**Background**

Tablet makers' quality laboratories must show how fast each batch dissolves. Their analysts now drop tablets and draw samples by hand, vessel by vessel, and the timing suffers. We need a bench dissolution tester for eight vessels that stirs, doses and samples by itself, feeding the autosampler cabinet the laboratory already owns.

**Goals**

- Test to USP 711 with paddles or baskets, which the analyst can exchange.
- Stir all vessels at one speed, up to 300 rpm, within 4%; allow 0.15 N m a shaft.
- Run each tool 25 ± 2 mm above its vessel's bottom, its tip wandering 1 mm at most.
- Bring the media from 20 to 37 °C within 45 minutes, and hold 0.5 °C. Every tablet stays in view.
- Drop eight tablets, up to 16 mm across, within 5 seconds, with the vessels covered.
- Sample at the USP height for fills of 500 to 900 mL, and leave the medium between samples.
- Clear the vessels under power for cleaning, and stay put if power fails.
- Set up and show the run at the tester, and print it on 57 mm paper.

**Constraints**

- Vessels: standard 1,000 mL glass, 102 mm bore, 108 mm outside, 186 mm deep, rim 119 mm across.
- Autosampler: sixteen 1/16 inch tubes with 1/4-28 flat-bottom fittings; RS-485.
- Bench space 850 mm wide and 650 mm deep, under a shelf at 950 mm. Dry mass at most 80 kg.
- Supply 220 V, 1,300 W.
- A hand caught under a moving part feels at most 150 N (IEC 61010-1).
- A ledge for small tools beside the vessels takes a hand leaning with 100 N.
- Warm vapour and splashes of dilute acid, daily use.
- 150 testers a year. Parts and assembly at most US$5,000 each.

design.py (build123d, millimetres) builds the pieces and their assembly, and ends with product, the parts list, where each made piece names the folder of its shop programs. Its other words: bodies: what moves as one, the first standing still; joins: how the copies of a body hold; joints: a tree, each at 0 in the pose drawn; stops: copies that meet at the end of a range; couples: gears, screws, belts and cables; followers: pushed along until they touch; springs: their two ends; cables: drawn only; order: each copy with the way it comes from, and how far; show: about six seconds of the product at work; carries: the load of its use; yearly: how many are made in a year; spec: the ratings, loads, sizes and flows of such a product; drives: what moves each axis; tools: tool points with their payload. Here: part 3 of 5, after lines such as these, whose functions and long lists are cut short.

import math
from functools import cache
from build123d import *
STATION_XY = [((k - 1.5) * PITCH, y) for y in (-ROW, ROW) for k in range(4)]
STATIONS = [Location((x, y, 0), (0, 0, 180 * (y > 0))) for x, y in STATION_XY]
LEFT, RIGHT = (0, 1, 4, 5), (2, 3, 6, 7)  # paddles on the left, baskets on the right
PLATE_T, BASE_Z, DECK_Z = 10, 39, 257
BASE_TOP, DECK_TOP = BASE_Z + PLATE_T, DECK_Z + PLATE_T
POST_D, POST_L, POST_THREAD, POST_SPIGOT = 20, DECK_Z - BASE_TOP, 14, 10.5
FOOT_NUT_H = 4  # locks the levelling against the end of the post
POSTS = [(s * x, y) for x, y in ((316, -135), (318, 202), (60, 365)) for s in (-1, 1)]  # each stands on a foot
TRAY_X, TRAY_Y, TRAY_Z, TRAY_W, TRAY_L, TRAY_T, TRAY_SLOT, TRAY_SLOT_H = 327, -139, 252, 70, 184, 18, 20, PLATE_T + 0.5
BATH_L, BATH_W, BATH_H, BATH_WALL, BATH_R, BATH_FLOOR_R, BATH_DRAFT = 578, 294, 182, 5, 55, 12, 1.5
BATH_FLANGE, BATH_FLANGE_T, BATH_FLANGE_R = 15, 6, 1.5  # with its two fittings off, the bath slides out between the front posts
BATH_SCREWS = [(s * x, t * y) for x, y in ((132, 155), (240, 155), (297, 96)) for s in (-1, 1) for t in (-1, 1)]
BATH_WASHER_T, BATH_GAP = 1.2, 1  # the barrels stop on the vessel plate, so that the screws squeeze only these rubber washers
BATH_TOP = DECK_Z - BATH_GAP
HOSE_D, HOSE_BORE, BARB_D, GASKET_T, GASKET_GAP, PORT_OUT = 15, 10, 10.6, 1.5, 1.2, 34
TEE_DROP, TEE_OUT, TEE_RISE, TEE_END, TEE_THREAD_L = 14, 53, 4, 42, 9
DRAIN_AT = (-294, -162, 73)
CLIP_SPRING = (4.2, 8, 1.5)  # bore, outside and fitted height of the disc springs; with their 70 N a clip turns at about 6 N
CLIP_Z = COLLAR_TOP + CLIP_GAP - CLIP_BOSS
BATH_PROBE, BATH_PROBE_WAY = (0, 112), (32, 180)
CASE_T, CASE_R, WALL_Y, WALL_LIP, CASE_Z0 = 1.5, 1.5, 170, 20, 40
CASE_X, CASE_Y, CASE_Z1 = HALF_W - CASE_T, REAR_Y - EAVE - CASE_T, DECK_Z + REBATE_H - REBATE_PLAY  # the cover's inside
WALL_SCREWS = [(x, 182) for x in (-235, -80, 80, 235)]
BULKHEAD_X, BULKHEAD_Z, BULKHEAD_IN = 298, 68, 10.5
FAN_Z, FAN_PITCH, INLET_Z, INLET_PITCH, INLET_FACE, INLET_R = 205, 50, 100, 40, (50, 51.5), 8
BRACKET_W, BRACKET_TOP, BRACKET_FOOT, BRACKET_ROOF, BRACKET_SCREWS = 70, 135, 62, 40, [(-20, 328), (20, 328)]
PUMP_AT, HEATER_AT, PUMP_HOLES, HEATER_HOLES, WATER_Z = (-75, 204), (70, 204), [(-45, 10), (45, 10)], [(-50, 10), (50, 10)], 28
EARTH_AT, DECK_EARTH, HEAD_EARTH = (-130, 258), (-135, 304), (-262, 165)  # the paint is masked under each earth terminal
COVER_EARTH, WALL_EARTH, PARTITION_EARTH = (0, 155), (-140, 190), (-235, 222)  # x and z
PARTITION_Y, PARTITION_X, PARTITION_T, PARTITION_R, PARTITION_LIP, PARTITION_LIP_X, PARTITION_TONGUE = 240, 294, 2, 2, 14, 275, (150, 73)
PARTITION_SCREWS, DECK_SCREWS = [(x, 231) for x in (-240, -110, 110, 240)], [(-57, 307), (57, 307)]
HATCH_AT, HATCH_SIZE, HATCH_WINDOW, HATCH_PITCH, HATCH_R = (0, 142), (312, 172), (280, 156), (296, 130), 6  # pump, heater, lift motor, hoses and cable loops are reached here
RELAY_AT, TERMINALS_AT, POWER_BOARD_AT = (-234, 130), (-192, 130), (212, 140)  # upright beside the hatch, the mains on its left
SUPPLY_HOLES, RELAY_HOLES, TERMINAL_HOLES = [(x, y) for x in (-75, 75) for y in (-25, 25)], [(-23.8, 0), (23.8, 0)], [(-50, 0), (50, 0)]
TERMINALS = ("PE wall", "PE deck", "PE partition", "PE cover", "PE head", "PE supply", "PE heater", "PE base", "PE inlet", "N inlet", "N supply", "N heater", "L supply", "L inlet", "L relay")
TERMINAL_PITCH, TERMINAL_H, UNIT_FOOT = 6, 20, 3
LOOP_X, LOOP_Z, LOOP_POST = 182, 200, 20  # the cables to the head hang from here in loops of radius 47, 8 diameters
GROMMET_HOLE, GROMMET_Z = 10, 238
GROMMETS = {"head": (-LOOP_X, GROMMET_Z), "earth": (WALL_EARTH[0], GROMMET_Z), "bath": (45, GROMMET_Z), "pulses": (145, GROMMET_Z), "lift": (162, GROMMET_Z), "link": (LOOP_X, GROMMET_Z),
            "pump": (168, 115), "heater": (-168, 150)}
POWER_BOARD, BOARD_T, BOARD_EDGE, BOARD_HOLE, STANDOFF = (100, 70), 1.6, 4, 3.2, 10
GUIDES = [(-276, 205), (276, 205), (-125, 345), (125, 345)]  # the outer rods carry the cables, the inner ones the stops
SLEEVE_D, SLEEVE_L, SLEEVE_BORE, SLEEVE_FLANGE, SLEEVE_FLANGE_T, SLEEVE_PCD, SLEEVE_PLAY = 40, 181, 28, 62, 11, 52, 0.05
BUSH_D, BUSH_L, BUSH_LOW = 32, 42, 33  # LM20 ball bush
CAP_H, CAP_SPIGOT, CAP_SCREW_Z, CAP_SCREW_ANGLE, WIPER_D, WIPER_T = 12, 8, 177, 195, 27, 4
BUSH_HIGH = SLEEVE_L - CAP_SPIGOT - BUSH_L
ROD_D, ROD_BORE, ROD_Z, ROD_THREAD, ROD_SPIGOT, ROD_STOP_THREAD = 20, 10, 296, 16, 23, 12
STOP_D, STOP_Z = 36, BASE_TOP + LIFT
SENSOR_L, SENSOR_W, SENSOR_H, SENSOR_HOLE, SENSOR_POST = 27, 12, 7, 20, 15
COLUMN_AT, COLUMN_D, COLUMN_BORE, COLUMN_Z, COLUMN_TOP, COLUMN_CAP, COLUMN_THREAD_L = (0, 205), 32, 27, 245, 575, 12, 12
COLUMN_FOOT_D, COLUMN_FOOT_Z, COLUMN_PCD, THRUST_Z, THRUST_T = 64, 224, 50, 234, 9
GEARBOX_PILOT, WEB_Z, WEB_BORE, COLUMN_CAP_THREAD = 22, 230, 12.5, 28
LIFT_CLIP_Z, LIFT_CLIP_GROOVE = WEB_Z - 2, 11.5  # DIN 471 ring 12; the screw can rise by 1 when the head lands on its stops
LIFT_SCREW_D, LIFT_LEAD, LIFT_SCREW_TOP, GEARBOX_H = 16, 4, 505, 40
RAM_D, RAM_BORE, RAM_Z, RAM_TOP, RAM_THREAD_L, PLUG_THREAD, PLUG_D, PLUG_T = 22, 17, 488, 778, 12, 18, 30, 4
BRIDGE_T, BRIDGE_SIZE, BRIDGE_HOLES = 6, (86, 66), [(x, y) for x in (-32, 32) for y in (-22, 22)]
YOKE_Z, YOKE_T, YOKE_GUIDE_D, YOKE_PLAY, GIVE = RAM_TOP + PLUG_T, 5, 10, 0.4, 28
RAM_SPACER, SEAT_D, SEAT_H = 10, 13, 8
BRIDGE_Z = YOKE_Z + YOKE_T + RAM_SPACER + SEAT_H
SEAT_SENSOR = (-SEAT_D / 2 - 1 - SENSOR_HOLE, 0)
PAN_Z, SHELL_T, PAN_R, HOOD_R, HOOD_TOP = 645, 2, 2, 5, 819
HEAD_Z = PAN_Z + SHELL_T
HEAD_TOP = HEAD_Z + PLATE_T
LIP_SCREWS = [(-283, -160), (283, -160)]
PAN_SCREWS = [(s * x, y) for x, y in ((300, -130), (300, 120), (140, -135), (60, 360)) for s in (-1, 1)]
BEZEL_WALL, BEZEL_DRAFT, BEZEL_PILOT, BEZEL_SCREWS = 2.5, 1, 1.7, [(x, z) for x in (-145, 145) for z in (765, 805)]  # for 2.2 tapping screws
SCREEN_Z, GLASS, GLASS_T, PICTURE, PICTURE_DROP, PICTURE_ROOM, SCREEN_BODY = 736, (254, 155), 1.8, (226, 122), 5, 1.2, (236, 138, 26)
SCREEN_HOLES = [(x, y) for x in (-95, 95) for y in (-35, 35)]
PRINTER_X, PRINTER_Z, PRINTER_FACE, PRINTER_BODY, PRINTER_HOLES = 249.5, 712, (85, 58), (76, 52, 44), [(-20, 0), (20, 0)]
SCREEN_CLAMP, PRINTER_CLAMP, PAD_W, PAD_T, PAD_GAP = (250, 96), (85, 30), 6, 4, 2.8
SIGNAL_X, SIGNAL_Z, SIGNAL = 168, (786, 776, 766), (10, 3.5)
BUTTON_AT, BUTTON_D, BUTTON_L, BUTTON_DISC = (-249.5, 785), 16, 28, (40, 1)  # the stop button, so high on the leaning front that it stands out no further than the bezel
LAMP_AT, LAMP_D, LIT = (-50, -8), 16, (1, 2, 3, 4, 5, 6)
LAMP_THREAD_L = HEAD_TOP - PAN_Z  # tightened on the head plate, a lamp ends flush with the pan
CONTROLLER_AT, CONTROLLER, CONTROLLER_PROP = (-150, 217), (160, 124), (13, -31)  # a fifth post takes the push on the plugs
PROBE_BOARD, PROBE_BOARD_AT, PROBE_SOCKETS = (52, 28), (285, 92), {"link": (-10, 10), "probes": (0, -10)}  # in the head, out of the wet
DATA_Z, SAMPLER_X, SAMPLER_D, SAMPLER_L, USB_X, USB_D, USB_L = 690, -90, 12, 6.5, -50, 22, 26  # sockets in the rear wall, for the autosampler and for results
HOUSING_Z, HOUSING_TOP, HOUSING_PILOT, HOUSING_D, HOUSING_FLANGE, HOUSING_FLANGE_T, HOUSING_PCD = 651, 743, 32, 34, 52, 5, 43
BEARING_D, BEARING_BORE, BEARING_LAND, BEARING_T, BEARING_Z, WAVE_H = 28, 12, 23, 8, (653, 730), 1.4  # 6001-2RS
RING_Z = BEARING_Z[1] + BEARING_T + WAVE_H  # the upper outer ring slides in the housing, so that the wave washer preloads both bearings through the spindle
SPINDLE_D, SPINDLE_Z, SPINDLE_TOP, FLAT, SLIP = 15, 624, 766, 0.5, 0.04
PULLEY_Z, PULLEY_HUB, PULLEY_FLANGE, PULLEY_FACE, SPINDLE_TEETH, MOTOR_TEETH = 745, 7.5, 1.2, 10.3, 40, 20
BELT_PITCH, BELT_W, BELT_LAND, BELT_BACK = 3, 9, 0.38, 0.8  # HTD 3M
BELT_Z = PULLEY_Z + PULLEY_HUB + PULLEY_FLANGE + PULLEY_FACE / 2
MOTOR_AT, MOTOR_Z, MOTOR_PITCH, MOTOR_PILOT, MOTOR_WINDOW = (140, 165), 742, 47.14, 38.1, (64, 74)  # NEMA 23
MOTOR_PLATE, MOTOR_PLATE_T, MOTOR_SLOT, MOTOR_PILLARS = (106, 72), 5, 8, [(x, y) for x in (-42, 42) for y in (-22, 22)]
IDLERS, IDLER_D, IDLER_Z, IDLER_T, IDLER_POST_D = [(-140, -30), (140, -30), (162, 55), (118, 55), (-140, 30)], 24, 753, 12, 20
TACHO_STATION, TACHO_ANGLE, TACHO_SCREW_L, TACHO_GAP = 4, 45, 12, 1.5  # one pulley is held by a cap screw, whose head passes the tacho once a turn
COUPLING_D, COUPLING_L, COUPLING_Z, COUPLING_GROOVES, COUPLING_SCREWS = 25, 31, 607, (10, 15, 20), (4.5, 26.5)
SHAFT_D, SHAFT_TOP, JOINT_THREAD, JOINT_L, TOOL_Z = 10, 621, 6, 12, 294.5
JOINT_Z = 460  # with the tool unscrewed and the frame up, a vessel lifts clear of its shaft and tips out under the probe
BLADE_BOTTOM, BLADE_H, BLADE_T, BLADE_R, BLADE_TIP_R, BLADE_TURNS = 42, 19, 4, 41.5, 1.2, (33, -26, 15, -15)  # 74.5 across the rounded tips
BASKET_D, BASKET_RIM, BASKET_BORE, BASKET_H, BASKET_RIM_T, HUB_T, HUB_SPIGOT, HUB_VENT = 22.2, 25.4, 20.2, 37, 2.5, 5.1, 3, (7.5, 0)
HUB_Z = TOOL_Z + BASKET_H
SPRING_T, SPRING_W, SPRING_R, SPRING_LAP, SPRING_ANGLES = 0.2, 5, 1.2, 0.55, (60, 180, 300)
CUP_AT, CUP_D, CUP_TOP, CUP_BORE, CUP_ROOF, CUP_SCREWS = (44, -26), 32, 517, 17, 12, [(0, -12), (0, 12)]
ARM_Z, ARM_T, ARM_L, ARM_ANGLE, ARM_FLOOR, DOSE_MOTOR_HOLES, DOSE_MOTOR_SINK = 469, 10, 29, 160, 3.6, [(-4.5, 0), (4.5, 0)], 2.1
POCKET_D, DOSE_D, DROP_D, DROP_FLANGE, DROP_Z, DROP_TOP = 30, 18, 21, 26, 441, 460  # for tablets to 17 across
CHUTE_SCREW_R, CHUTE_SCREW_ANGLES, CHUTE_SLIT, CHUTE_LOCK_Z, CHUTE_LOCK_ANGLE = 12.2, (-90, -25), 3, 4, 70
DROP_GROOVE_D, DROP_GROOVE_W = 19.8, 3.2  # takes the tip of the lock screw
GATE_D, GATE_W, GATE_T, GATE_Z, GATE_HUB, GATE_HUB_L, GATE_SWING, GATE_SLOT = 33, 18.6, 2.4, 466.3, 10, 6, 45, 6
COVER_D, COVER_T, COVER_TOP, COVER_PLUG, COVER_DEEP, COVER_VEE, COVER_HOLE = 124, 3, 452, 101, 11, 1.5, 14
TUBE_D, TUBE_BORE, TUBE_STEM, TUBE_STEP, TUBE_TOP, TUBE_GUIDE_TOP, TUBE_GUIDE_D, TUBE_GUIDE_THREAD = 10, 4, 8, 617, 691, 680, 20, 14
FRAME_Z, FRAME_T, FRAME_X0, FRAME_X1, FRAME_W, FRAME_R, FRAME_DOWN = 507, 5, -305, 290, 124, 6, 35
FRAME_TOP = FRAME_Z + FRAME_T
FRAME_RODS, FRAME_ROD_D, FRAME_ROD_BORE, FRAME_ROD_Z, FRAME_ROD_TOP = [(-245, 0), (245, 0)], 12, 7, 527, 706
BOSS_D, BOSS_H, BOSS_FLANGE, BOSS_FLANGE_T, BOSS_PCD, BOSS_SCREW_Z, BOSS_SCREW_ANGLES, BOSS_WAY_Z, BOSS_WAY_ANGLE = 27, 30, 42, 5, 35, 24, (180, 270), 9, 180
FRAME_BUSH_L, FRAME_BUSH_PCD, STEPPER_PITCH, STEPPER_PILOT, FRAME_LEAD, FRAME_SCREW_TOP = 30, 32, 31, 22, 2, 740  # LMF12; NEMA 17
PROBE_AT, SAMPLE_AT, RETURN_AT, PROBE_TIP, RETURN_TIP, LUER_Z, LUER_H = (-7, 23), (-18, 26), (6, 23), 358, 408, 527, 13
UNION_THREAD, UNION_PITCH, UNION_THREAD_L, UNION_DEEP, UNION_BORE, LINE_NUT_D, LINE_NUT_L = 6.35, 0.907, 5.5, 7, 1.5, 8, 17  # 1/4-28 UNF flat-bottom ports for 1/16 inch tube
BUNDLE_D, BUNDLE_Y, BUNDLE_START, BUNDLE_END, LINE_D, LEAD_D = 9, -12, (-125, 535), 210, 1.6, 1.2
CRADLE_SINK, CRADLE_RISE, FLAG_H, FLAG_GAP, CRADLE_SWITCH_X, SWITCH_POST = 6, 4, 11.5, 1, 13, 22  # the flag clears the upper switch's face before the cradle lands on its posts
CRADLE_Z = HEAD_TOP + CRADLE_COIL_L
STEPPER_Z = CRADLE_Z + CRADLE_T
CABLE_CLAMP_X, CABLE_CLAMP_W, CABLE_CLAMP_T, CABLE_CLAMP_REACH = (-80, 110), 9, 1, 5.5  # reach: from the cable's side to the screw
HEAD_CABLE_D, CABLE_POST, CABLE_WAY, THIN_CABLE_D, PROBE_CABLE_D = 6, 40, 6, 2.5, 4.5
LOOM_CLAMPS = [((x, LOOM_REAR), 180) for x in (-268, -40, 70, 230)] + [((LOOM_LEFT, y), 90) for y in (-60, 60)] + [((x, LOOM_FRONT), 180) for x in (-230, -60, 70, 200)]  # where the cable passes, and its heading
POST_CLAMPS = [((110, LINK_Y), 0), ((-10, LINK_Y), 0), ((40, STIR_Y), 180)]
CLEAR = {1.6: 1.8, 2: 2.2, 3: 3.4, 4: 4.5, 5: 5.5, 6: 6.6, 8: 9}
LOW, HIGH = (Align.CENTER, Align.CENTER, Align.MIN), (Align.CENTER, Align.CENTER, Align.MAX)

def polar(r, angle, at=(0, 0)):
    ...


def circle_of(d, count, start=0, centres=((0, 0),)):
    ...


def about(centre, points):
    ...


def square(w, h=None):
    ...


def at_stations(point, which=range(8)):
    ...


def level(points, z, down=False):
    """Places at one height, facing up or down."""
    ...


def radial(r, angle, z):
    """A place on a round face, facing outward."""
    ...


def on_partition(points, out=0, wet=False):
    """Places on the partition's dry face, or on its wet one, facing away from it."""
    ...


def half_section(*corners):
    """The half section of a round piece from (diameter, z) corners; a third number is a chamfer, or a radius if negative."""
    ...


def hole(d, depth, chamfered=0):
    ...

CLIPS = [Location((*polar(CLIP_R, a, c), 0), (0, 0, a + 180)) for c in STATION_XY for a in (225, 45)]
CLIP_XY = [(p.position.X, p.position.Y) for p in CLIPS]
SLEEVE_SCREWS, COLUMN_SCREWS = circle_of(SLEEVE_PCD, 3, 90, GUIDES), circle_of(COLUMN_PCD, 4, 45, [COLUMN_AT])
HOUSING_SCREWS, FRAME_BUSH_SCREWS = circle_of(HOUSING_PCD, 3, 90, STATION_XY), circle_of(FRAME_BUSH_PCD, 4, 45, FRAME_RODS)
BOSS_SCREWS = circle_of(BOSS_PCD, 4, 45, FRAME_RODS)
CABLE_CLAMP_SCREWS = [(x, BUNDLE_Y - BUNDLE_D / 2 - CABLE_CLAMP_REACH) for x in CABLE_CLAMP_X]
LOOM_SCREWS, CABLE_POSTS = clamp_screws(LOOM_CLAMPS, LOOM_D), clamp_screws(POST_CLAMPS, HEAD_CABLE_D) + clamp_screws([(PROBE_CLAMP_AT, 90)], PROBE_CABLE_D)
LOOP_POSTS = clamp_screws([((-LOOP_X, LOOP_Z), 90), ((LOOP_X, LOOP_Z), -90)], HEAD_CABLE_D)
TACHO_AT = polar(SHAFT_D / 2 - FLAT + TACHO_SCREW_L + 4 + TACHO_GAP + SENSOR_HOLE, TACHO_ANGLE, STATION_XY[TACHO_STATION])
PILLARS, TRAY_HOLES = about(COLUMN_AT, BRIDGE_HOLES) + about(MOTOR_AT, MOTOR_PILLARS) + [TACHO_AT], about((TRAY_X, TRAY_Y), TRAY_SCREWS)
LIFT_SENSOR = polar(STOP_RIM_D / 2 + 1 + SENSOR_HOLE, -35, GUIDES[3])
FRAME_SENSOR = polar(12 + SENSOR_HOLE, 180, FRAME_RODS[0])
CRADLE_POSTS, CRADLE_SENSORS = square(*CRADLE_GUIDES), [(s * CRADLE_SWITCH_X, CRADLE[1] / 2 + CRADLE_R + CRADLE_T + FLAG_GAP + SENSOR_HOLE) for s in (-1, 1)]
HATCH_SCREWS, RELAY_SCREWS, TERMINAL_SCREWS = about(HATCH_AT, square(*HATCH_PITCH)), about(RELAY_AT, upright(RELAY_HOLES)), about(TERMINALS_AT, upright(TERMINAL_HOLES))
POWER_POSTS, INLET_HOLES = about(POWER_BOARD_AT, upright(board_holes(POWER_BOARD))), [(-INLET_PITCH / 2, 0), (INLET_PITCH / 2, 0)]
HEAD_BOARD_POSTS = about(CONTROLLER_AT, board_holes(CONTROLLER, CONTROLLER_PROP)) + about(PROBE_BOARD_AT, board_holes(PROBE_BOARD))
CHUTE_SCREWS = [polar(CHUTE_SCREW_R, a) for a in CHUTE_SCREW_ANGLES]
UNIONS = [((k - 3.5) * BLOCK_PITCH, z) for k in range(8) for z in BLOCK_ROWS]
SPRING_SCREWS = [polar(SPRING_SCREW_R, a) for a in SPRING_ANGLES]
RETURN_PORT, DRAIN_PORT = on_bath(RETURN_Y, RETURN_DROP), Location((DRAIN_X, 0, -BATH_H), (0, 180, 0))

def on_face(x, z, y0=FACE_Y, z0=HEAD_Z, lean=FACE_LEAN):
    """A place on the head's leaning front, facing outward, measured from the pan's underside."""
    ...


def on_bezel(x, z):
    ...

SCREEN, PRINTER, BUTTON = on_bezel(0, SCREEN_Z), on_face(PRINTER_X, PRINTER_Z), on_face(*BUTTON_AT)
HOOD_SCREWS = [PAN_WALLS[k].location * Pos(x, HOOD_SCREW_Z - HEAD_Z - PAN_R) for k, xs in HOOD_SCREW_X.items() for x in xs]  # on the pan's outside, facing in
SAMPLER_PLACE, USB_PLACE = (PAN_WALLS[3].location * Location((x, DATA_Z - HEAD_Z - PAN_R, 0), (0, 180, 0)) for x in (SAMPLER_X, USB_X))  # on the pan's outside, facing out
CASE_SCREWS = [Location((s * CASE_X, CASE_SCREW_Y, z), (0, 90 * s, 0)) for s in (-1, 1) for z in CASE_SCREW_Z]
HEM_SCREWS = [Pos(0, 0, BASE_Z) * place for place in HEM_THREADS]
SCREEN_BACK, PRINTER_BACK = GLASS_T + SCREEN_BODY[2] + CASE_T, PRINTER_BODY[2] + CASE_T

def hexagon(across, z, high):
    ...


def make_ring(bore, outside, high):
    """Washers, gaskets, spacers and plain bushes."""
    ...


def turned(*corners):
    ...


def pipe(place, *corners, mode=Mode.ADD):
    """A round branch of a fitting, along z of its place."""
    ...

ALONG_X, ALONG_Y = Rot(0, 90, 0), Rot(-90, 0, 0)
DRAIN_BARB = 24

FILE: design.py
def make_tube_nut():
    return turned((4, 0), (6.5, 0, 0.5), (6.5, LUER_H, 0.5), (1.6, LUER_H), (1.6, 5.5), (4, 5.5))


def make_line_nut():
    """With its ferrule, which seals on the floor of the port."""
    d, neck, tip = UNION_THREAD, 3, 0.6 - UNION_THREAD_L
    return turned((LINE_D, -UNION_DEEP), (4.5, -UNION_DEEP), (4.5, tip), (d, tip, 0.4), (d, neck), (LINE_NUT_D, neck, 0.5), (LINE_NUT_D, LINE_NUT_L, 1), (LINE_D, LINE_NUT_L))


def make_cable_clamp(d):
    """Its two tabs lie on each other, round the screw at the origin."""
    reach = d / 2 + CABLE_CLAMP_REACH
    with BuildPart() as clamp:
        with BuildSketch(Plane.YZ):
            with Locations((-CABLE_CLAMP_W / 2, 0)):
                Rectangle(CABLE_CLAMP_W / 2 + reach, 2 * CABLE_CLAMP_T, align=Align.MIN)
            with Locations((reach, d / 2 + CABLE_CLAMP_T)):
                Circle(d / 2 + CABLE_CLAMP_T)
                Circle(d / 2, mode=Mode.SUBTRACT)
        extrude(amount=CABLE_CLAMP_W / 2, both=True)
        with Locations((0, 0, 2 * CABLE_CLAMP_T)):
            hole(CLEAR[3], 2 * CABLE_CLAMP_T)
    return clamp.part


def make_cable_bush(cable_d, way, length):
    """Squeezed into a hole, so that it grips the cable; it stands 1 above z = 0."""
    return turned((cable_d + 0.1, 1 - length), (way + 0.4, 1 - length), (way + 0.4, 1), (cable_d + 0.1, 1))


def make_grommet():
    bore, flange, lip = HEAD_CABLE_D + 0.1, GROMMET_HOLE + 4, GROMMET_HOLE + 1.2
    return turned((bore, 2), (flange, 2, 1), (flange, 0), (GROMMET_HOLE, 0), (GROMMET_HOLE, -PARTITION_T), (lip, -PARTITION_T), (lip, -PARTITION_T - 2, 1), (bore, -PARTITION_T - 2))


def make_rod_bush():
    with BuildPart() as bush:
        hexagon(15, -2, 2)
        Cylinder(ROD_STOP_THREAD / 2, 12, align=LOW)
        with Locations(*level([(0, 0)], -2, True)):
            hole(HEAD_CABLE_D + 1, 14, 1.5)
    return bush.part


def make_basket():
    return turned((0, 0.5), (BASKET_BORE, 0.5), (BASKET_BORE, 0), (BASKET_RIM - 1, 0, 0.5), (BASKET_RIM - 1, BASKET_RIM_T), (BASKET_D, BASKET_RIM_T), (BASKET_D, BASKET_H - BASKET_RIM_T), (BASKET_RIM, BASKET_H - BASKET_RIM_T),
                  (BASKET_RIM, BASKET_H), (BASKET_BORE, BASKET_H), (BASKET_BORE, BASKET_H - BASKET_RIM_T), (BASKET_D - 1, BASKET_H - BASKET_RIM_T), (BASKET_D - 1, 1), (0, 1))


# ================================================================ bought units: drives


def d_flat(d, flat, z, length, mode=Mode.SUBTRACT):
    with Locations((flat - d / 2, 0, z)):
        Box(d, d, length, align=(Align.MIN, Align.CENTER, Align.MIN), mode=mode)

def make_lift_motor():
    with BuildPart() as motor:
        with BuildSketch():
            RectangleRounded(64, 56, 6)
        extrude(amount=-GEARBOX_H)
        Cylinder(GEARBOX_PILOT / 2 - 0.05, 1.5, align=LOW)
        pipe(Pos(0, 6, -GEARBOX_H / 2) * Rot(0, -90, 0), (38, 30), (38, 120, 2), (28, 120), (28, 132, 2))  # motor and pulse encoder
        with Locations(*level(circle_of(COLUMN_PCD, 4, 45), 0)):
            hole(CLEAR[5], GEARBOX_H)
        with Locations((0, 0, 1.5)):
            hole(8.1, 31.6)
    return motor.part


def make_lift_motor_shaft():
    with BuildPart() as shaft:
        revolve(half_section((0, -30), (8, -30), (8, 14, 0.5), (0, 14)), Axis.Z)
        d_flat(8, 7, 2, 12)
    return shaft.part


def make_lift_screw():
    """Origin at the shoulder that stands on the thrust bearing; its end takes the motor's D shaft."""
    top, low = LIFT_SCREW_TOP - THRUST_Z - THRUST_T, COLUMN_FOOT_Z + 2.5 - THRUST_Z - THRUST_T
    groove = LIFT_CLIP_Z - 0.05 - THRUST_Z - THRUST_T
    with BuildSketch(Plane.XY.offset(low)) as socket:
        Circle(4.02)
        with Locations((3.02, 0)):
            Rectangle(8, 8, align=(Align.MIN, Align.CENTER), mode=Mode.SUBTRACT)
    with BuildPart() as screw:
        revolve(half_section((0, low), (12, low, 0.5), (12, groove), (LIFT_CLIP_GROOVE, groove), (LIFT_CLIP_GROOVE, groove + 1.1), (12, groove + 1.1),
                             (12, 0), (20, 0), (20, 4, 0.5), (LIFT_SCREW_D, 4), (LIFT_SCREW_D, top, 1.5), (0, top)), Axis.Z)
        extrude(socket.sketch, 13, mode=Mode.SUBTRACT)
    return screw.part


def make_lift_nut():
    return turned((LIFT_SCREW_D + 0.1, -20), (COLUMN_BORE - 0.5, -20, 1), (COLUMN_BORE - 0.5, RAM_THREAD_L, 1), (RAM_D, RAM_THREAD_L), (RAM_D, 0), (LIFT_SCREW_D + 0.1, 0))


def make_thrust_race():
    return turned((13, 0), (26, 0, 0.3), (26, 2.8), (22, 2.8), (22, 6.2), (16, 6.2), (16, 2.8), (13, 2.8))  # housing washer with its caged balls


def make_thrust_washer():
    return turned((12, 6.2), (25.8, 6.2), (25.8, THRUST_T, 0.3), (12, THRUST_T, 0.3))


def make_stir_motor():
    with BuildPart() as motor:
        Box(56.4, 56.4, 94, align=HIGH)  # 76 of motor and 18 of encoder and driver
        chamfer(motor.edges().filter_by(Axis.Z), 4)
        with Locations((0, 0, -5)):
            with PolarLocations(MOTOR_PITCH / math.sqrt(2), 4, 45):
                hole(9.6, 89)
                Box(20, 9.6, 89, align=(Align.MIN, Align.CENTER, Align.MAX), mode=Mode.SUBTRACT)
        Cylinder(MOTOR_PILOT / 2, 1.6, align=LOW)
        with Locations(*level(square(MOTOR_PITCH), 0)):
            hole(5.1, 5)
        with Locations((0, 0, 1.6)):
            hole(8.1, 61.7)
    return motor.part


def make_stir_motor_shaft():
    with BuildPart() as shaft:
        revolve(half_section((0, -60), (8, -60), (8, 21, 0.5), (0, 21)), Axis.Z)
        d_flat(8, 8 - FLAT, 2.5, 19)
    return shaft.part


def pitch_radius(teeth):
    return teeth * BELT_PITCH / (2 * math.pi)


def make_pulley(teeth, bore, hub):
    r, top = pitch_radius(teeth) - BELT_LAND, PULLEY_HUB + 2 * PULLEY_FLANGE + PULLEY_FACE
    with BuildPart() as pulley:
        with BuildSketch(Plane.XY.offset(PULLEY_HUB + PULLEY_FLANGE)):
            Circle(r)
            with PolarLocations(r - 0.3, teeth):
                Circle(0.95, mode=Mode.SUBTRACT)
        extrude(amount=PULLEY_FACE)
        with Locations((0, 0, PULLEY_HUB), (0, 0, top - PULLEY_FLANGE)):
            Cylinder(r + 2.3, PULLEY_FLANGE, align=LOW)
        Cylinder(hub / 2, PULLEY_HUB, align=LOW)
        Cylinder(bore / 2, top, align=LOW, mode=Mode.SUBTRACT)
        with Locations(radial(hub / 2, 0, PULLEY_HUB / 2)):
            hole(4, hub / 2 - 2)
    return pulley.part


def belt_runs():
    """Each straight run, anticlockwise: the wheel that it leaves, the wheel that it meets (centre, signed pitch radius), and its heading."""
    pulley = [(c, pitch_radius(SPINDLE_TEETH)) for c in STATION_XY]
    idler = [(c, -IDLER_D / 2 - BELT_BACK) for c in IDLERS]
    wheels = [pulley[0], idler[0], pulley[1], pulley[2], idler[1], pulley[3], pulley[7], idler[2], (MOTOR_AT, pitch_radius(MOTOR_TEETH)), idler[3], pulley[6], pulley[5], idler[4], pulley[4]]
    return [(a, b, math.degrees(math.atan2(b[0][1] - a[0][1], b[0][0] - a[0][0]) + math.asin((a[1] - b[1]) / math.dist(a[0], b[0])))) for a, b in zip(wheels, wheels[1:] + wheels[:1])]


def belt_side(out, toothed):
    edges, runs = [], belt_runs()
    for (a, b, heading), following in zip(runs, runs[1:] + runs[:1]):
        start, end = polar(a[1] + out, heading - 90, a[0]), polar(b[1] + out, heading - 90, b[0])
        teeth = range(3, int(math.dist(start, end) / BELT_PITCH) - 2) if toothed else ()
        points = [start, *(polar(deep, heading + 90, polar(k * BELT_PITCH + u, heading, start)) for k in teeth for u, deep in ((-1.1, 0), (0, 1.15), (1.1, 0))), end]
        edges += [Edge.make_line(p, q) for p, q in zip(points, points[1:])]
        wrap = (following[2] - heading) % 360 if b[1] > 0 else -((heading - following[2]) % 360)
        edges.append(Edge.make_three_point_arc(*(polar(b[1] + out, heading - 90 + f * wrap, b[0]) for f in (0, 0.5, 1))))
    return Wire(edges)


def make_belt():
    with BuildPart() as belt:
        extrude(Face(belt_side(BELT_BACK, False), [belt_side(-BELT_LAND, True)]), BELT_W, dir=(0, 0, 1))
    return belt.part


def make_idler_hub():
    return make_ring(8, 12, IDLER_T)


def make_idler_rim():
    return turned((12.1, 0.5), (IDLER_D, 0.5, 0.3), (IDLER_D, IDLER_T - 0.5, 0.3), (12.1, IDLER_T - 0.5))


def make_frame_motor():
    """Stands on its flange; the screw passes right through."""
    with BuildPart() as motor:
        Box(42.3, 42.3, 40, align=LOW)
        chamfer(motor.edges().filter_by(Axis.Z), 4.5)
        Cylinder(STEPPER_PILOT / 2, 2, align=HIGH)
        pipe(Pos(), (10, -2), (10, 4), (24.2, 4), (24.2, 36), (10, 36), (10, 40), mode=Mode.SUBTRACT)
        with Locations(*level(square(STEPPER_PITCH), 0, True)):
            hole(3, 4.5)
    return motor.part


def make_frame_rotor():
    return make_ring(8.1, 24.1, 31.9)


def make_frame_screw():
    top = FRAME_SCREW_TOP - FRAME_TOP
    return turned((0, -13), (5, -13, 0.5), (5, 0), (8, 0), (8, top, 0.8), (0, top))


def make_dose_motor():
    """Size N20; its front lies on z = 0 and the shaft points to +z."""
    with BuildPart() as motor:
        Box(12, 10, 1.5, align=HIGH)
        with Locations((0, 0, -8)):
            Box(12, 10, 1, align=HIGH)
        with Locations((4.9, -3.9, -0.5), (-4.9, 3.9, -0.5)):
            Cylinder(1, 8, align=HIGH)  # posts between the plates
        with Locations((-1.8, -1.8, -8.2)):
            Cylinder(2.9, 3.2, align=LOW)  # a middle gear
        Cylinder(2, 0.8, align=LOW)
        Cylinder(1.53, 4, mode=Mode.SUBTRACT)
        with Locations(*DOSE_MOTOR_HOLES):
            Cylinder(0.8, 4, mode=Mode.SUBTRACT)
        with BuildSketch(Plane.XY.offset(-9)):
            Circle(6)
            Rectangle(13, 10, mode=Mode.INTERSECT)
        extrude(amount=-15)
        with Locations((0, 0, -24)):
            Cylinder(2.5, 1, align=HIGH)
            with Locations((-4, 0), (4, 0)):
                Box(0.4, 1.8, 3, align=HIGH)  # terminals
    return motor.part


def make_dose_motor_shaft():
    with BuildPart() as shaft:
        with Locations((0, 0, -4.5)):
            Cylinder(1.5, 14.5, align=LOW)
        with Locations((0, 1, 1)):
            Box(3, 3, 10, align=(Align.CENTER, Align.MIN, Align.MIN), mode=Mode.SUBTRACT)
        with BuildSketch(Plane.XY.offset(-4.5)):
            Circle(3.3)
            with PolarLocations(3.5, 22):
                Rectangle(0.9, 0.5)  # teeth of the last gear
        extrude(amount=2.8)
    return shaft.part


# ================================================================ bought units: electrics


def make_supply():
    with BuildPart() as supply:
        Box(215, 115, 30, align=LOW)
        with Locations((107.5, 0, 30)):
            Box(15, 115, 14, align=(Align.MAX, Align.CENTER, Align.MAX), mode=Mode.SUBTRACT)  # terminal step
        with Locations(*level(SUPPLY_HOLES, 0, True)):
            hole(4, 4)
    return supply.part


def make_relay():
    with BuildPart() as relay:
        Box(60, 45, 23, align=LOW)
        with Locations(*level(RELAY_HOLES, 23)):
            hole(CLEAR[4], 23)
            hole(10, 23 - UNIT_FOOT)
    return relay.part


def make_terminal_block():
    length = TERMINAL_PITCH * len(TERMINALS)
    with BuildPart() as block:
        Box(length + 20, 12, UNIT_FOOT, align=LOW)
        Box(length, 20, TERMINAL_H, align=LOW)
        with Locations((0, 0, TERMINAL_H)):
            with GridLocations(TERMINAL_PITCH, 0, len(TERMINALS), 1):
                hole(3.2, 3)
        with Locations(*level(TERMINAL_HOLES, UNIT_FOOT)):
            hole(CLEAR[3], UNIT_FOOT)
    return block.part


def make_inlet():
    with BuildPart() as inlet:
        with BuildSketch():
            RectangleRounded(*INLET_FACE, INLET_R)
        extrude(amount=3)
        Box(27, 47, 24, align=HIGH)
        with Locations((0, 15, 3)):
            Box(19, 13, 3, align=LOW)  # rocker
        with Locations((0, -6, 3)):
            Box(24, 16, 15, align=HIGH, mode=Mode.SUBTRACT)
        with Locations((-7, -8, -12), (7, -8, -12), (0, -4, -12)):
            Box(2, 4, 12, align=LOW)
        with Locations(*level(INLET_HOLES, 3)):
            hole(CLEAR[3], 3)
    return inlet.part


def make_sampler_socket():
    """GX12; its flange lies behind the panel, and the plug's ring screws onto the thread beyond the nut."""
    with BuildPart() as socket:
        revolve(half_section((0, -SAMPLER_L), (SAMPLER_D, -SAMPLER_L, 0.5), (SAMPLER_D, -2), (15, -2), (15, 0), (SAMPLER_D, 0), (SAMPLER_D, 9.5, 0.4), (9.6, 9.5), (9.6, 1), (0, 1)), Axis.Z)
        with Locations(*level(circle_of(5.4, 4, 45), 1)):
            Cylinder(0.5, 6, align=LOW)
        with Locations((0, 4.8, 1)):
            Box(2.2, 1.2, 9, align=LOW, mode=Mode.SUBTRACT)  # for the plug's key
    return socket.part


def make_usb_socket():
    with BuildPart() as socket:
        revolve(half_section((0, -USB_L), (USB_D, -USB_L, 1), (USB_D, 0), (26, 0), (26, 2, 0.8), (0, 2)), Axis.Z)
        with Locations((0, 0, 2)):
            Box(12.5, 5.1, 9, align=HIGH, mode=Mode.SUBTRACT)  # USB type A
        with Locations((0, 1, 1.5)):
            Box(11.1, 1.8, 9, align=HIGH)
    return socket.part


def make_earth_tag():
    with BuildPart() as tag:
        add(make_ring(4.3, 9, 0.8))
        with Locations((0, 7, 0)):
            Box(4, 7, 0.8, align=LOW)
        pipe(Pos(0, 8, 2) * ALONG_Y, (4, 0), (4, 8))
    return tag.part


def make_fan():
    with BuildPart() as fan:
        with BuildSketch():
            RectangleRounded(60, 60, 4)
            Circle(28.5, mode=Mode.SUBTRACT)
            Circle(13)
            with PolarLocations(20.5, 7):
                Rectangle(18, 1.5, rotation=20)
            with Locations(*square(FAN_PITCH)):
                Circle(2.15, mode=Mode.SUBTRACT)
        extrude(amount=25)
    return fan.part


def make_sensor():
    """Inductive switch; it senses along -x."""
    with BuildPart() as sensor:
        with Locations((-SENSOR_HOLE, 0, 0)):
            Box(SENSOR_L, SENSOR_W, SENSOR_H, align=(Align.MIN, Align.CENTER, Align.MIN))
        with Locations((0, 0, SENSOR_H)):
            hole(3.2, SENSOR_H)
    return sensor.part


def make_lamp():
    return turned((0, 0), (LAMP_D, 0, 0.5), (LAMP_D, LAMP_THREAD_L), (19, LAMP_THREAD_L), (19, 20, 1), (0, 20))


def make_signal_lamp():
    with BuildPart() as lamp:
        Box(*SIGNAL, 13, align=HIGH)
    return lamp.part


def make_stop_button():
    return turned((0, -BUTTON_L), (BUTTON_D, -BUTTON_L, 1), (BUTTON_D, 0), (24, 0), (24, 5, 0.5), (18, 5), (18, 9), (30, 11), (30, 20, -4), (0, 20))


def make_screen():
    with BuildPart() as screen:
        with BuildSketch():
            RectangleRounded(*GLASS, 2)
        extrude(amount=-GLASS_T)
        Box(*SCREEN_BODY[:2], GLASS_T + SCREEN_BODY[2] - 0.01, align=HIGH)
        with Locations((0, -PICTURE_DROP, 0)):
            Box(PICTURE[0] + 2 * PICTURE_ROOM, PICTURE[1] + 2 * PICTURE_ROOM, 1, align=HIGH, mode=Mode.SUBTRACT)
        with Locations(*level(SCREEN_HOLES, -GLASS_T - SCREEN_BODY[2], True)):
            hole(3, 7)
    return screen.part


def make_screen_picture():
    with BuildPart() as picture:
        Box(*PICTURE, 1, align=HIGH)
    return picture.part


def make_pad(clamp):
    with BuildPart() as pad:
        Box(PAD_W, clamp[1] + 4, PAD_T, align=LOW)
    return pad.part


def make_printer():
    with BuildPart() as printer:
        Box(*PRINTER_FACE, 3, align=LOW)
        chamfer(printer.edges().group_by(Axis.Z)[-1], 1)
        Box(*PRINTER_BODY, align=HIGH)
        with BuildSketch(Plane.XY.offset(3)):
            for at, w, h in (((0, -3.5), 76, 43), ((0, -3), 32, 17)):  # the paper door and its latch
                with Locations(at):
                    Rectangle(w, h)
                    Rectangle(w - 2, h - 2, mode=Mode.SUBTRACT)
            with Locations((0, 17)):
                Rectangle(58, 3)  # paper slot
            with Locations((0, -7.5)):
                Rectangle(24, 7)  # finger recess
        extrude(amount=-2, mode=Mode.SUBTRACT)
        with Locations((34.5, 22.5, 3)):
            Cylinder(2.8, 1, align=LOW)  # feed key
        with Locations(*level(PRINTER_HOLES, -PRINTER_BODY[2], True)):
            hole(3, 7)
    return printer.part


# ================================================================ where each copy stands


def up(z):
    return [Pos(0, 0, z)]


def each(places, *inner):
    return [place * one for place in places for one in inner]


def set_screw(r, angle, z, length):
    """A set screw whose tip bears at radius r."""
    return radial(r + length, angle, z)


def clamps(screws, ways, z):
    return [Location((*at, z), (0, 0, angle)) for at, (_, angle) in zip(screws, ways)]


def under_legs(face, clamp):
    """On the inside of the hood."""
    return each([SHELL * face], *level([(s * (clamp[0] - CASE_T) / 2, 0) for s in (-1, 1)], -SHELL_T, True))


FLIP = Rot(180, 0, 0)
SHELL, BATH = Pos(0, 0, PAN_Z), Pos(0, 0, BATH_TOP)
SPINDLES = each(STATIONS, Rot(0, 0, -90))  # the flats face outward
PADDLES = [Location((*STATION_XY[k], TOOL_Z), (0, 0, turn)) for k, turn in zip(LEFT, BLADE_TURNS)]
BASKETS = [STATIONS[k] * Pos(0, 0, HUB_Z) for k in RIGHT]
SPRINGS = each(BASKETS, *[radial(BASKET_RIM / 2, a, HUB_T) * Rot(0, 0, -90) for a in SPRING_ANGLES])
ARMS = each(STATIONS, Location((*CUP_AT, 0), (0, 0, ARM_ANGLE)))
POCKETS = each(ARMS, Pos(ARM_L, 0, 0))
STIR = Location((*MOTOR_AT, 0), (0, 0, 90))
SLEEVES, BOSSES = level(GUIDES, DECK_Z), level(FRAME_RODS, FRAME_TOP)
PORTS = [BATH * RETURN_PORT, BATH * DRAIN_PORT]
BULKHEADS = [Location((s * BULKHEAD_X, WALL_Y + CASE_T, BULKHEAD_Z), (90, 0, 90 + 90 * s)) for s in (-1, 1)]
INLET, FAN = Location((0, CASE_Y, INLET_Z), (-90, 0, 180)), Location((0, CASE_Y, FAN_Z), (90, 0, 0))
EARTH_SCREWS = level([EARTH_AT], BASE_TOP) + level([HEAD_EARTH], HEAD_TOP)
EARTH_STUDS = [Location((COVER_EARTH[0], CASE_Y, COVER_EARTH[1]), (90, 0, 90)), Location((WALL_EARTH[0], WALL_Y + CASE_T, WALL_EARTH[1]), (-90, 0, 180)), *on_partition([PARTITION_EARTH]),
               *level([DECK_EARTH], DECK_Z, True)]
HATCH, RELAY, TERMINAL_BLOCK = (place * Rot(0, 0, turn) for place, turn in zip(on_partition([HATCH_AT, RELAY_AT, TERMINALS_AT]), (180, -90, 90)))
SUPPLY = HATCH * Pos(0, 0, PARTITION_T)
LIFT_DRIVE, SEAT_SWITCH = Location((*COLUMN_AT, COLUMN_FOOT_Z), (0, 0, 180)), Location((*about(COLUMN_AT, [SEAT_SENSOR])[0], BRIDGE_Z), (0, 180, 0))
JUNCTION = Plane((FRAME_X1, 0, FRAME_Z), (0, 1, 0), (1, 0, 0)).location
LIFT_SENSORS = [Location((*LIFT_SENSOR, BASE_TOP), (0, 0, -35)), Location((*LIFT_SENSOR, DECK_Z - SENSOR_POST), (180, 0, 35))]
CRADLE_SWITCHES = [Location((*at, HEAD_TOP + post), (0, 0, 90)) for at, post in zip(CRADLE_SENSORS, (SENSOR_POST, SWITCH_POST))]  # the flag rises from the first, and sinks from the second
TACHO = Location((*TACHO_AT, PULLEY_Z), (0, 0, TACHO_ANGLE))
BOARD_POSTS = on_partition(POWER_POSTS) + level(HEAD_BOARD_POSTS, HEAD_TOP)
LINE_NUTS = each([JUNCTION], *level(UNIONS, 0, True))
DATA_SOCKETS = each([SHELL], SAMPLER_PLACE * Pos(0, 0, -SHELL_T), USB_PLACE)
LUERS = [at_stations(SAMPLE_AT, (k, k + 4)) + at_stations(RETURN_AT, (k, k + 4)) for k in range(4)]
DOSE_MOTORS = each(ARMS, Location((0, 0, ARM_Z + ARM_FLOOR), (0, 180, 0)))

UP, DOWN, FORE, AFT, EAST, WEST = [0, 0, 1], [0, 0, -1], [0, -1, 0], [0, 1, 0], [1, 0, 0], [-1, 0, 0]
WATER = BASE_TOP + WATER_Z
HOSES = {  # from the root of one barb to the root of the next
    "Drain hose": ((PORTS[1] * Pos(TEE_OUT, 16 - TEE_END, -TEE_RISE)).position, FORE, Vector(DRAIN_AT) + Vector(0, DRAIN_BARB, 0), FORE),
    "Suction hose": ((PORTS[1] * Pos(TEE_OUT, TEE_END - 16, -TEE_RISE)).position, AFT, (BULKHEADS[0] * Pos(0, 0, 12)).position, AFT),
    "Pump hose": ((BULKHEADS[0] * Pos(14, 0, -BULKHEAD_IN)).position, EAST, (PUMP_AT[0] - 38, PUMP_AT[1], WATER), EAST),
    "Heater hose": ((PUMP_AT[0] - 26, PUMP_AT[1], WATER + 22), UP, (HEATER_AT[0] - 62, HEATER_AT[1] - 4, WATER + 22), DOWN, (PUMP_AT[0] - 26, PUMP_AT[1], WATER + 84), (HEATER_AT[0] - 62, HEATER_AT[1] - 4, WATER + 84)),
    "Flow hose": ((HEATER_AT[0] + 70, HEATER_AT[1] - 4, WATER), EAST, (BULKHEADS[1] * Pos(14, 0, -BULKHEAD_IN)).position, EAST),
    "Return hose": ((BULKHEADS[1] * Pos(0, 0, 12)).position, FORE, (PORTS[0] * Pos(0, 12, PORT_OUT)).position, FORE),
}
HOSE_ENDS = [Plane(Vector(at) + 8 * sign * Vector(way), z_dir=way).location * Pos(0, 0, -3) for hose in HOSES.values() for at, way, sign in ((*hose[:2], 1), (*hose[2:4], -1))]

PLACES = {
    # stand
    "Base plate": up(BASE_Z),
    "Vessel plate": up(DECK_Z),
    "Post": level(POSTS, BASE_TOP),
    "Post screw": level(POSTS, DECK_TOP),
    "Foot": level(POSTS, 0),
    "Foot nut": level(POSTS, BASE_TOP - POST_SPIGOT - FOOT_NUT_H),
    "Foot pad": level(POSTS, 0),
    "Side tray": [Pos(TRAY_X, TRAY_Y, TRAY_Z)],
    "Tray screw": level(TRAY_HOLES, TRAY_Z, True),
    # bath and vessels
    "Bath": [BATH],
    "Bath nut": [Location((x, y, BATH_TOP - BATH_FLANGE_T), (0, 0, 90 * (abs(x) > BATH_L / 2))) for x, y in BATH_SCREWS],
    "Bath washer": level(BATH_SCREWS, DECK_Z - BATH_WASHER_T),
    "Bath screw": level(BATH_SCREWS, DECK_TOP),
    "Return port": PORTS[:1],
    "Drain tee": PORTS[1:],
    "Port gasket": PORTS,
    "Port nut": each(PORTS[:1], Pos(0, 0, -BATH_WALL) * FLIP),
    "Drain screw": PORTS[1:],
    "Drain hose": up(0),
    "Suction hose": up(0),
    "Pump hose": up(0),
    "Heater hose": up(0),
    "Flow hose": up(0),
    "Return hose": up(0),
    "Hose clip": HOSE_ENDS,
    "Drain coupling": [Location(DRAIN_AT) * ALONG_Y],
    "Bath probe": level([BATH_PROBE], DECK_TOP),
    "Vessel": level(STATION_XY, DECK_TOP),
    "Collar": level(STATION_XY, DECK_TOP),
    "Clip": each(CLIPS, Pos(0, 0, CLIP_Z)),
    "Clip spacer": level(CLIP_XY, DECK_TOP),
    "Clip washer": level(CLIP_XY, CLIP_Z - CLIP_SPRING[2]),
    "Clip screw": level(CLIP_XY, DECK_TOP),
    # rear case
    "Case wall": up(0),
    "Wall nut": each(CASE_SCREWS, Pos(0, 0, -CASE_T) * FLIP),
    "Wall screw": level(WALL_SCREWS, BASE_TOP + CASE_T),
    "Case cover": up(0),
    "Case screw": each(CASE_SCREWS + HEM_SCREWS, Pos(0, 0, CASE_T)),
    "Bulkhead": BULKHEADS,
    "Bulkhead nut": each(BULKHEADS, Pos(0, 0, CASE_T)),
    "Pump": level([PUMP_AT], BASE_TOP),
    "Heater": level([HEATER_AT], BASE_TOP),
    "Unit screw": level(about(PUMP_AT, PUMP_HOLES) + about(HEATER_AT, HEATER_HOLES), BASE_TOP + UNIT_FOOT) + on_partition(RELAY_SCREWS, UNIT_FOOT),
    "Partition": up(0),
    "Partition nut": on_partition(POWER_POSTS + TERMINAL_SCREWS, wet=True),
    "Large partition nut": on_partition(RELAY_SCREWS + HATCH_SCREWS, wet=True) + level(DECK_SCREWS, DECK_Z - PARTITION_T, True),
    "Partition screw": level(PARTITION_SCREWS, BASE_TOP + PARTITION_T),
    "Deck screw": level(DECK_SCREWS, DECK_TOP),
    "Grommet": on_partition(GROMMETS.values()),
    "Relay": [RELAY],
    "Terminal block": [TERMINAL_BLOCK],
    "Terminal screw": on_partition(TERMINAL_SCREWS, UNIT_FOOT),
    "Hatch": [HATCH],
    "Hatch screw": on_partition(HATCH_SCREWS, PARTITION_T),
    "Supply": [SUPPLY],
    "Supply washer": each([HATCH], *level(SUPPLY_HOLES, 0, True)),
    "Supply screw": each([HATCH], *level(SUPPLY_HOLES, -0.8, True)),
    "Earth tag": EARTH_SCREWS + EARTH_STUDS,
    "Earth washer": each(EARTH_SCREWS, Pos(0, 0, 0.8)),
    "Earth screw": each(EARTH_SCREWS, Pos(0, 0, 0.8 + 0.9)),
    "Earth stud": [place * Pos(0, 0, -t) * FLIP for place, t in zip(EARTH_STUDS, (CASE_T, CASE_T, PARTITION_T))],
    "Deck stud": level([DECK_EARTH], DECK_TOP),
    "Earth nut": each(EARTH_STUDS, Pos(0, 0, 0.8)),
    "Inlet bracket": up(0),
    "Bracket screw": level(BRACKET_SCREWS, BASE_TOP + PARTITION_T),
    "Inlet": [INLET],
    "Inlet screw": each([INLET], *level(INLET_HOLES, 3)),
    "Inlet nut": each([INLET], *level(INLET_HOLES, -PARTITION_T, True)),
    "Fan": [FAN],
    "Fan screw": each([FAN], *level(square(FAN_PITCH), -CASE_T, True)),
    "Fan nut": each([FAN], *level(square(FAN_PITCH), 25)),
    "Power board": each(on_partition([POWER_BOARD_AT], STANDOFF), Rot(0, 0, 90)),
    "Standoff": BOARD_POSTS,
    "Long standoff": level([LIFT_SENSOR], DECK_Z, True) + level(CRADLE_SENSORS[:1], HEAD_TOP),
    "Board screw": each(BOARD_POSTS, Pos(0, 0, STANDOFF + BOARD_T)),
    "Loop post": on_partition(LOOP_POSTS, wet=True),
    "Loop nut": on_partition(LOOP_POSTS),
    "Cable post": level(CABLE_POSTS, HEAD_TOP),
    "Head cable clamp": [place * Rot(0, 0, turn) for place, turn in zip(on_partition(LOOP_POSTS, LOOP_POST, wet=True), (90, -90))] + clamps(CABLE_POSTS, POST_CLAMPS, HEAD_TOP + CABLE_POST),
    "Probe cable clamp": [Location((*CABLE_POSTS[-1], HEAD_TOP + CABLE_POST), (0, 0, 90))],
    "Loom clamp": clamps(LOOM_SCREWS, LOOM_CLAMPS, HEAD_TOP),
    "Loom screw": level(LOOM_SCREWS, HEAD_TOP + 2 * CABLE_CLAMP_T) + level(CABLE_POSTS, HEAD_TOP + CABLE_POST + 2 * CABLE_CLAMP_T),
    "Limit switch": LIFT_SENSORS + [Location((*FRAME_SENSOR, HEAD_TOP), (0, 0, 180))],
    "Seat switch": [SEAT_SWITCH],
    "Switch screw": each(LIFT_SENSORS + level([FRAME_SENSOR], HEAD_TOP) + [SEAT_SWITCH, *CRADLE_SWITCHES, TACHO], Pos(0, 0, SENSOR_H)),
    # guides and lift
    "Guide sleeve": SLEEVES,
    "Sleeve screw": level(SLEEVE_SCREWS, DECK_TOP),
    "Ball bush": level(GUIDES, DECK_Z + BUSH_LOW) + level(GUIDES, DECK_Z + BUSH_HIGH),
    "Bush circlip": level(GUIDES, DECK_Z + BUSH_LOW - 1.25),
    "Wiper": level(GUIDES, DECK_Z + SLEEVE_L - CAP_SPIGOT),
    "Sleeve cap": level(GUIDES, DECK_Z + SLEEVE_L),
    "Cap screw": each(SLEEVES, set_screw(BUSH_D / 2 - 0.05, CAP_SCREW_ANGLE, CAP_SCREW_Z, 4)),
    "Guide rod": level(GUIDES, ROD_Z),
    "Rod nut": level(GUIDES, HEAD_TOP),
    "Rod bush": level(GUIDES[:2], ROD_Z),
    "Rod grommet": level(GUIDES[:2], HEAD_Z + ROD_SPIGOT),
    "Rod stop": level(GUIDES[2:], STOP_Z),
    "Column foot": level([COLUMN_AT], COLUMN_FOOT_Z),
    "Column screw": level(COLUMN_SCREWS, DECK_TOP),
    "Column": level([COLUMN_AT], COLUMN_Z),
    "Column cap": level([COLUMN_AT], COLUMN_TOP),
    "Thrust race": level([COLUMN_AT], THRUST_Z),
    "Thrust washer": level([COLUMN_AT], THRUST_Z),
    "Lift motor": [LIFT_DRIVE],

    "Lift motor shaft": level([COLUMN_AT], COLUMN_FOOT_Z),
    "Gearbox screw": level(COLUMN_SCREWS, COLUMN_FOOT_Z - GEARBOX_H, True),
    "Lift screw": level([COLUMN_AT], THRUST_Z + THRUST_T),
    "Lift circlip": level([COLUMN_AT], LIFT_CLIP_Z),
    "Lift nut": level([COLUMN_AT], RAM_Z),
    "Ram": level([COLUMN_AT], RAM_Z),
    "Ram plug": level([COLUMN_AT], RAM_TOP),
    "Bridge": level([COLUMN_AT], BRIDGE_Z),
    "Bridge pillar": level(about(COLUMN_AT, BRIDGE_HOLES), HEAD_TOP),
    "Bridge screw": level(about(COLUMN_AT, BRIDGE_HOLES), BRIDGE_Z + BRIDGE_T),
    "Yoke": level([COLUMN_AT], YOKE_Z),
    "Ram spacer": level([COLUMN_AT], YOKE_Z + YOKE_T),
    "Ram screw": level([COLUMN_AT], BRIDGE_Z - SEAT_H),
    "Relief spring": level(about(COLUMN_AT, BRIDGE_HOLES), YOKE_Z + YOKE_T),
    # head shell
    "Head plate": up(HEAD_Z),
    "Head pan": [SHELL],
    "Pan screw": level(PAN_SCREWS, PAN_Z, True),
    "Pan nut": each([SHELL], *each(HOOD_SCREWS, Pos(0, 0, SHELL_T))),
    "Hood": [SHELL],
    "Hood screw": each([SHELL], *each(HOOD_SCREWS, Pos(0, 0, -SHELL_T) * FLIP)) + level(LIP_SCREWS, PAN_Z, True),
    "Lip nut": level(LIP_SCREWS, HEAD_Z + SHELL_T),
    "Bezel": [SHELL],
    "Bezel screw": each([SHELL], *[on_face(*p) * Pos(0, 0, -SHELL_T) * FLIP for p in BEZEL_SCREWS]),
    "Screen": [SHELL * SCREEN],
    "Screen picture": [SHELL * SCREEN * Pos(0, -PICTURE_DROP, 0)],
    "Screen clamp": [SHELL * SCREEN * Pos(0, 0, -SCREEN_BACK)],
    "Printer": [SHELL * PRINTER],
    "Printer clamp": [SHELL * PRINTER * Pos(0, 0, -PRINTER_BACK)],
    "Screen pad": under_legs(on_face(0, SCREEN_Z), SCREEN_CLAMP),
    "Printer pad": under_legs(PRINTER, PRINTER_CLAMP),
    "Clamp screw": each([SHELL * SCREEN], *level(SCREEN_HOLES, -SCREEN_BACK, True)) + each([SHELL * PRINTER], *level(PRINTER_HOLES, -PRINTER_BACK, True)),
    "Power lamp": [SHELL * on_bezel(SIGNAL_X, SIGNAL_Z[0])],
    "Run lamp": [SHELL * on_bezel(SIGNAL_X, SIGNAL_Z[1])],
    "Fault lamp": [SHELL * on_bezel(SIGNAL_X, SIGNAL_Z[2])],
    "Stop disc": [SHELL * BUTTON],
    "Stop button": [SHELL * BUTTON * Pos(0, 0, BUTTON_DISC[1])],
    "Stop nut": [SHELL * BUTTON * Pos(0, 0, -SHELL_T) * FLIP],
    "Vessel lamp": level(at_stations(LAMP_AT, LIT), PAN_Z),
    "Controller board": level([CONTROLLER_AT], HEAD_TOP + STANDOFF),
    "Probe board": [Location((*PROBE_BOARD_AT, HEAD_TOP + STANDOFF), (0, 0, 180))],
    "Sampler socket": DATA_SOCKETS[:1],
    "Sampler socket nut": [SHELL * SAMPLER_PLACE],
    "USB socket": DATA_SOCKETS[1:],
    "USB socket nut": each(DATA_SOCKETS[1:], Pos(0, 0, -SHELL_T) * FLIP),
    # spindles and tools
    "Spindle housing": level(STATION_XY, HOUSING_Z),
    "Housing screw": level(HOUSING_SCREWS, HEAD_TOP + HOUSING_FLANGE_T),
    "Bearing outer": level(STATION_XY, BEARING_Z[0]) + level(STATION_XY, BEARING_Z[1]),
    "Bearing inner": level(STATION_XY, BEARING_Z[0]) + level(STATION_XY, BEARING_Z[1]),
    "Wave washer": level(STATION_XY, RING_Z - WAVE_H),
    "Housing circlip": level(STATION_XY, RING_Z),
    "Spindle": each(SPINDLES, Pos(0, 0, SPINDLE_Z)),
    "V-ring": level(STATION_XY, HOUSING_Z),
    "Spindle pulley": each(SPINDLES, Pos(0, 0, PULLEY_Z)),
    "Motor pulley": [STIR * Pos(0, 0, PULLEY_Z)],
    "Pulley screw": each(SPINDLES[:TACHO_STATION] + SPINDLES[TACHO_STATION + 1:], set_screw(SHAFT_D / 2 - FLAT, 0, PULLEY_Z + PULLEY_HUB / 2, 6)) + [STIR * set_screw(4 - FLAT, 0, PULLEY_Z + PULLEY_HUB / 2, 6)],
    "Tacho screw": [SPINDLES[TACHO_STATION] * set_screw(SHAFT_D / 2 - FLAT, 0, PULLEY_Z + PULLEY_HUB / 2, TACHO_SCREW_L)],
    "Tacho pillar": level([TACHO_AT], HEAD_TOP),
    "Tacho": [TACHO],
    "Belt": up(BELT_Z - BELT_W / 2),
    "Idler stud": level(IDLERS, HEAD_TOP),
    "Idler stud screw": level(IDLERS, HEAD_Z, True),
    "Idler hub": level(IDLERS, IDLER_Z),
    "Idler rim": level(IDLERS, IDLER_Z),
    "Idler screw": level(IDLERS, IDLER_Z + IDLER_T),
    "Motor pillar": level(about(MOTOR_AT, MOTOR_PILLARS), HEAD_TOP),
    "Motor plate": level([MOTOR_AT], MOTOR_Z),
    "Motor plate screw": level(about(MOTOR_AT, MOTOR_PILLARS), MOTOR_Z + MOTOR_PLATE_T),
    "Stir motor": level([MOTOR_AT], MOTOR_Z),
    "Stir motor shaft": [STIR * Pos(0, 0, MOTOR_Z)],
    "Motor screw": level(about(MOTOR_AT, square(MOTOR_PITCH)), MOTOR_Z - 5, True),
    "Coupling": each(SPINDLES, Pos(0, 0, COUPLING_Z)),
    "Coupling screw": each(SPINDLES, *[set_screw(r, a, COUPLING_Z + z, 6) for z in COUPLING_SCREWS[::-1] for r, a in ((SHAFT_D / 2 - FLAT, 0), ((SHAFT_D - SLIP) / 2, 90))]),
    "Shaft": each(SPINDLES, Pos(0, 0, JOINT_Z)),
    "Paddle stub": PADDLES,
    "Paddle blade": each(PADDLES, Location((0, BLADE_T / 2, 0), (90, 0, 0))),
    "Basket hub": BASKETS,
    "Basket stub": each(BASKETS, Pos(0, 0, HUB_T)),
    "Basket spring": SPRINGS,
    "Spring screw": each(BASKETS, *level(SPRING_SCREWS, HUB_T + SPRING_T)),
    "Basket": each(BASKETS, Pos(0, 0, -BASKET_H)),
    # dosing units
    "Tube guide": level(at_stations(CUP_AT), HEAD_TOP),
    "Dosing tube": level(at_stations(CUP_AT), CUP_TOP),
    "Tube nut": level(at_stations(CUP_AT), TUBE_GUIDE_TOP),
    "Dosing cup": each(ARMS, Pos(0, 0, ARM_Z + ARM_T)),
    "Dosing arm": each(ARMS, Pos(0, 0, ARM_Z)),
    "Cup screw": each(ARMS, *level(CUP_SCREWS, ARM_Z, True)),
    "Dose motor": DOSE_MOTORS,
    "Dose motor shaft": DOSE_MOTORS,
    "Dose motor screw": each(ARMS, *level(DOSE_MOTOR_HOLES, ARM_Z + DOSE_MOTOR_SINK, True)),
    "Gate": each(ARMS, Pos(0, 0, GATE_Z)),
    "Gate screw": each(ARMS, set_screw(1, 90, GATE_Z - 2.2, 4)),
    "Chute": each(POCKETS, Pos(0, 0, COVER_TOP)),
    "Chute screw": each(POCKETS, *level(CHUTE_SCREWS, ARM_Z + ARM_T)),
    "Drop tube": each(POCKETS, Pos(0, 0, DROP_Z)),
    "Lock screw": each(POCKETS, set_screw(DROP_GROOVE_D / 2, CHUTE_LOCK_ANGLE, COVER_TOP + CHUTE_LOCK_Z, 6)),
    "Cover": each(STATIONS, Pos(0, 0, COVER_TOP)),
    # probe frame
    "Frame bush": level(FRAME_RODS, PAN_Z, True),
    "Frame bush screw": level(FRAME_BUSH_SCREWS, PAN_Z - 2, True),
    "Cradle post": level(CRADLE_POSTS, HEAD_TOP),
    "Cradle spring": level(CRADLE_POSTS, HEAD_TOP),
    "Cradle": up(CRADLE_Z),
    "Cradle screw": level(CRADLE_POSTS, HEAD_TOP + STANDOFF),
    "Switch post": level(CRADLE_SENSORS[1:], HEAD_TOP),
    "Cradle switch": CRADLE_SWITCHES,
    "Frame motor": up(STEPPER_Z),
    "Frame rotor": up(STEPPER_Z + 4.05),
    "Frame screw": up(FRAME_TOP),
    "Stepper screw": level(square(STEPPER_PITCH), CRADLE_Z, True),
    "Frame nut": level([(0, 0)], FRAME_Z, True),
    "Frame plate": up(FRAME_Z),
    "Frame boss": BOSSES,
    "Boss screw": level(BOSS_SCREWS, FRAME_TOP + BOSS_FLANGE_T),
    "Cable bush": level([BATH_PROBE_WAY], DECK_TOP),
    "Boss bush": [BOSSES[1] * radial(BOSS_D / 2, BOSS_WAY_ANGLE, BOSS_WAY_Z)],
    "Frame rod bush": level(FRAME_RODS[1:], FRAME_ROD_TOP),
    "Cable clamp": level(CABLE_CLAMP_SCREWS, FRAME_TOP),
    "Cable clamp screw": level(CABLE_CLAMP_SCREWS, FRAME_TOP + 2 * CABLE_CLAMP_T) + on_partition(LOOP_POSTS, LOOP_POST + 2 * CABLE_CLAMP_T, wet=True),
    "Frame rod": level(FRAME_RODS, FRAME_ROD_Z),
    "Rod screw": each(BOSSES, *[set_screw(FRAME_ROD_D / 2, a, BOSS_SCREW_Z, 6) for a in BOSS_SCREW_ANGLES]),
    "Stop collar": level(FRAME_RODS, HEAD_TOP + FRAME_DOWN),
    "Collar screw": each(level(FRAME_RODS, HEAD_TOP + FRAME_DOWN), set_screw(FRAME_ROD_D / 2, -90, 6, 6)),
    "Probe": level(at_stations(PROBE_AT), FRAME_Z),
    "Sample cannula": level(at_stations(SAMPLE_AT), FRAME_TOP),
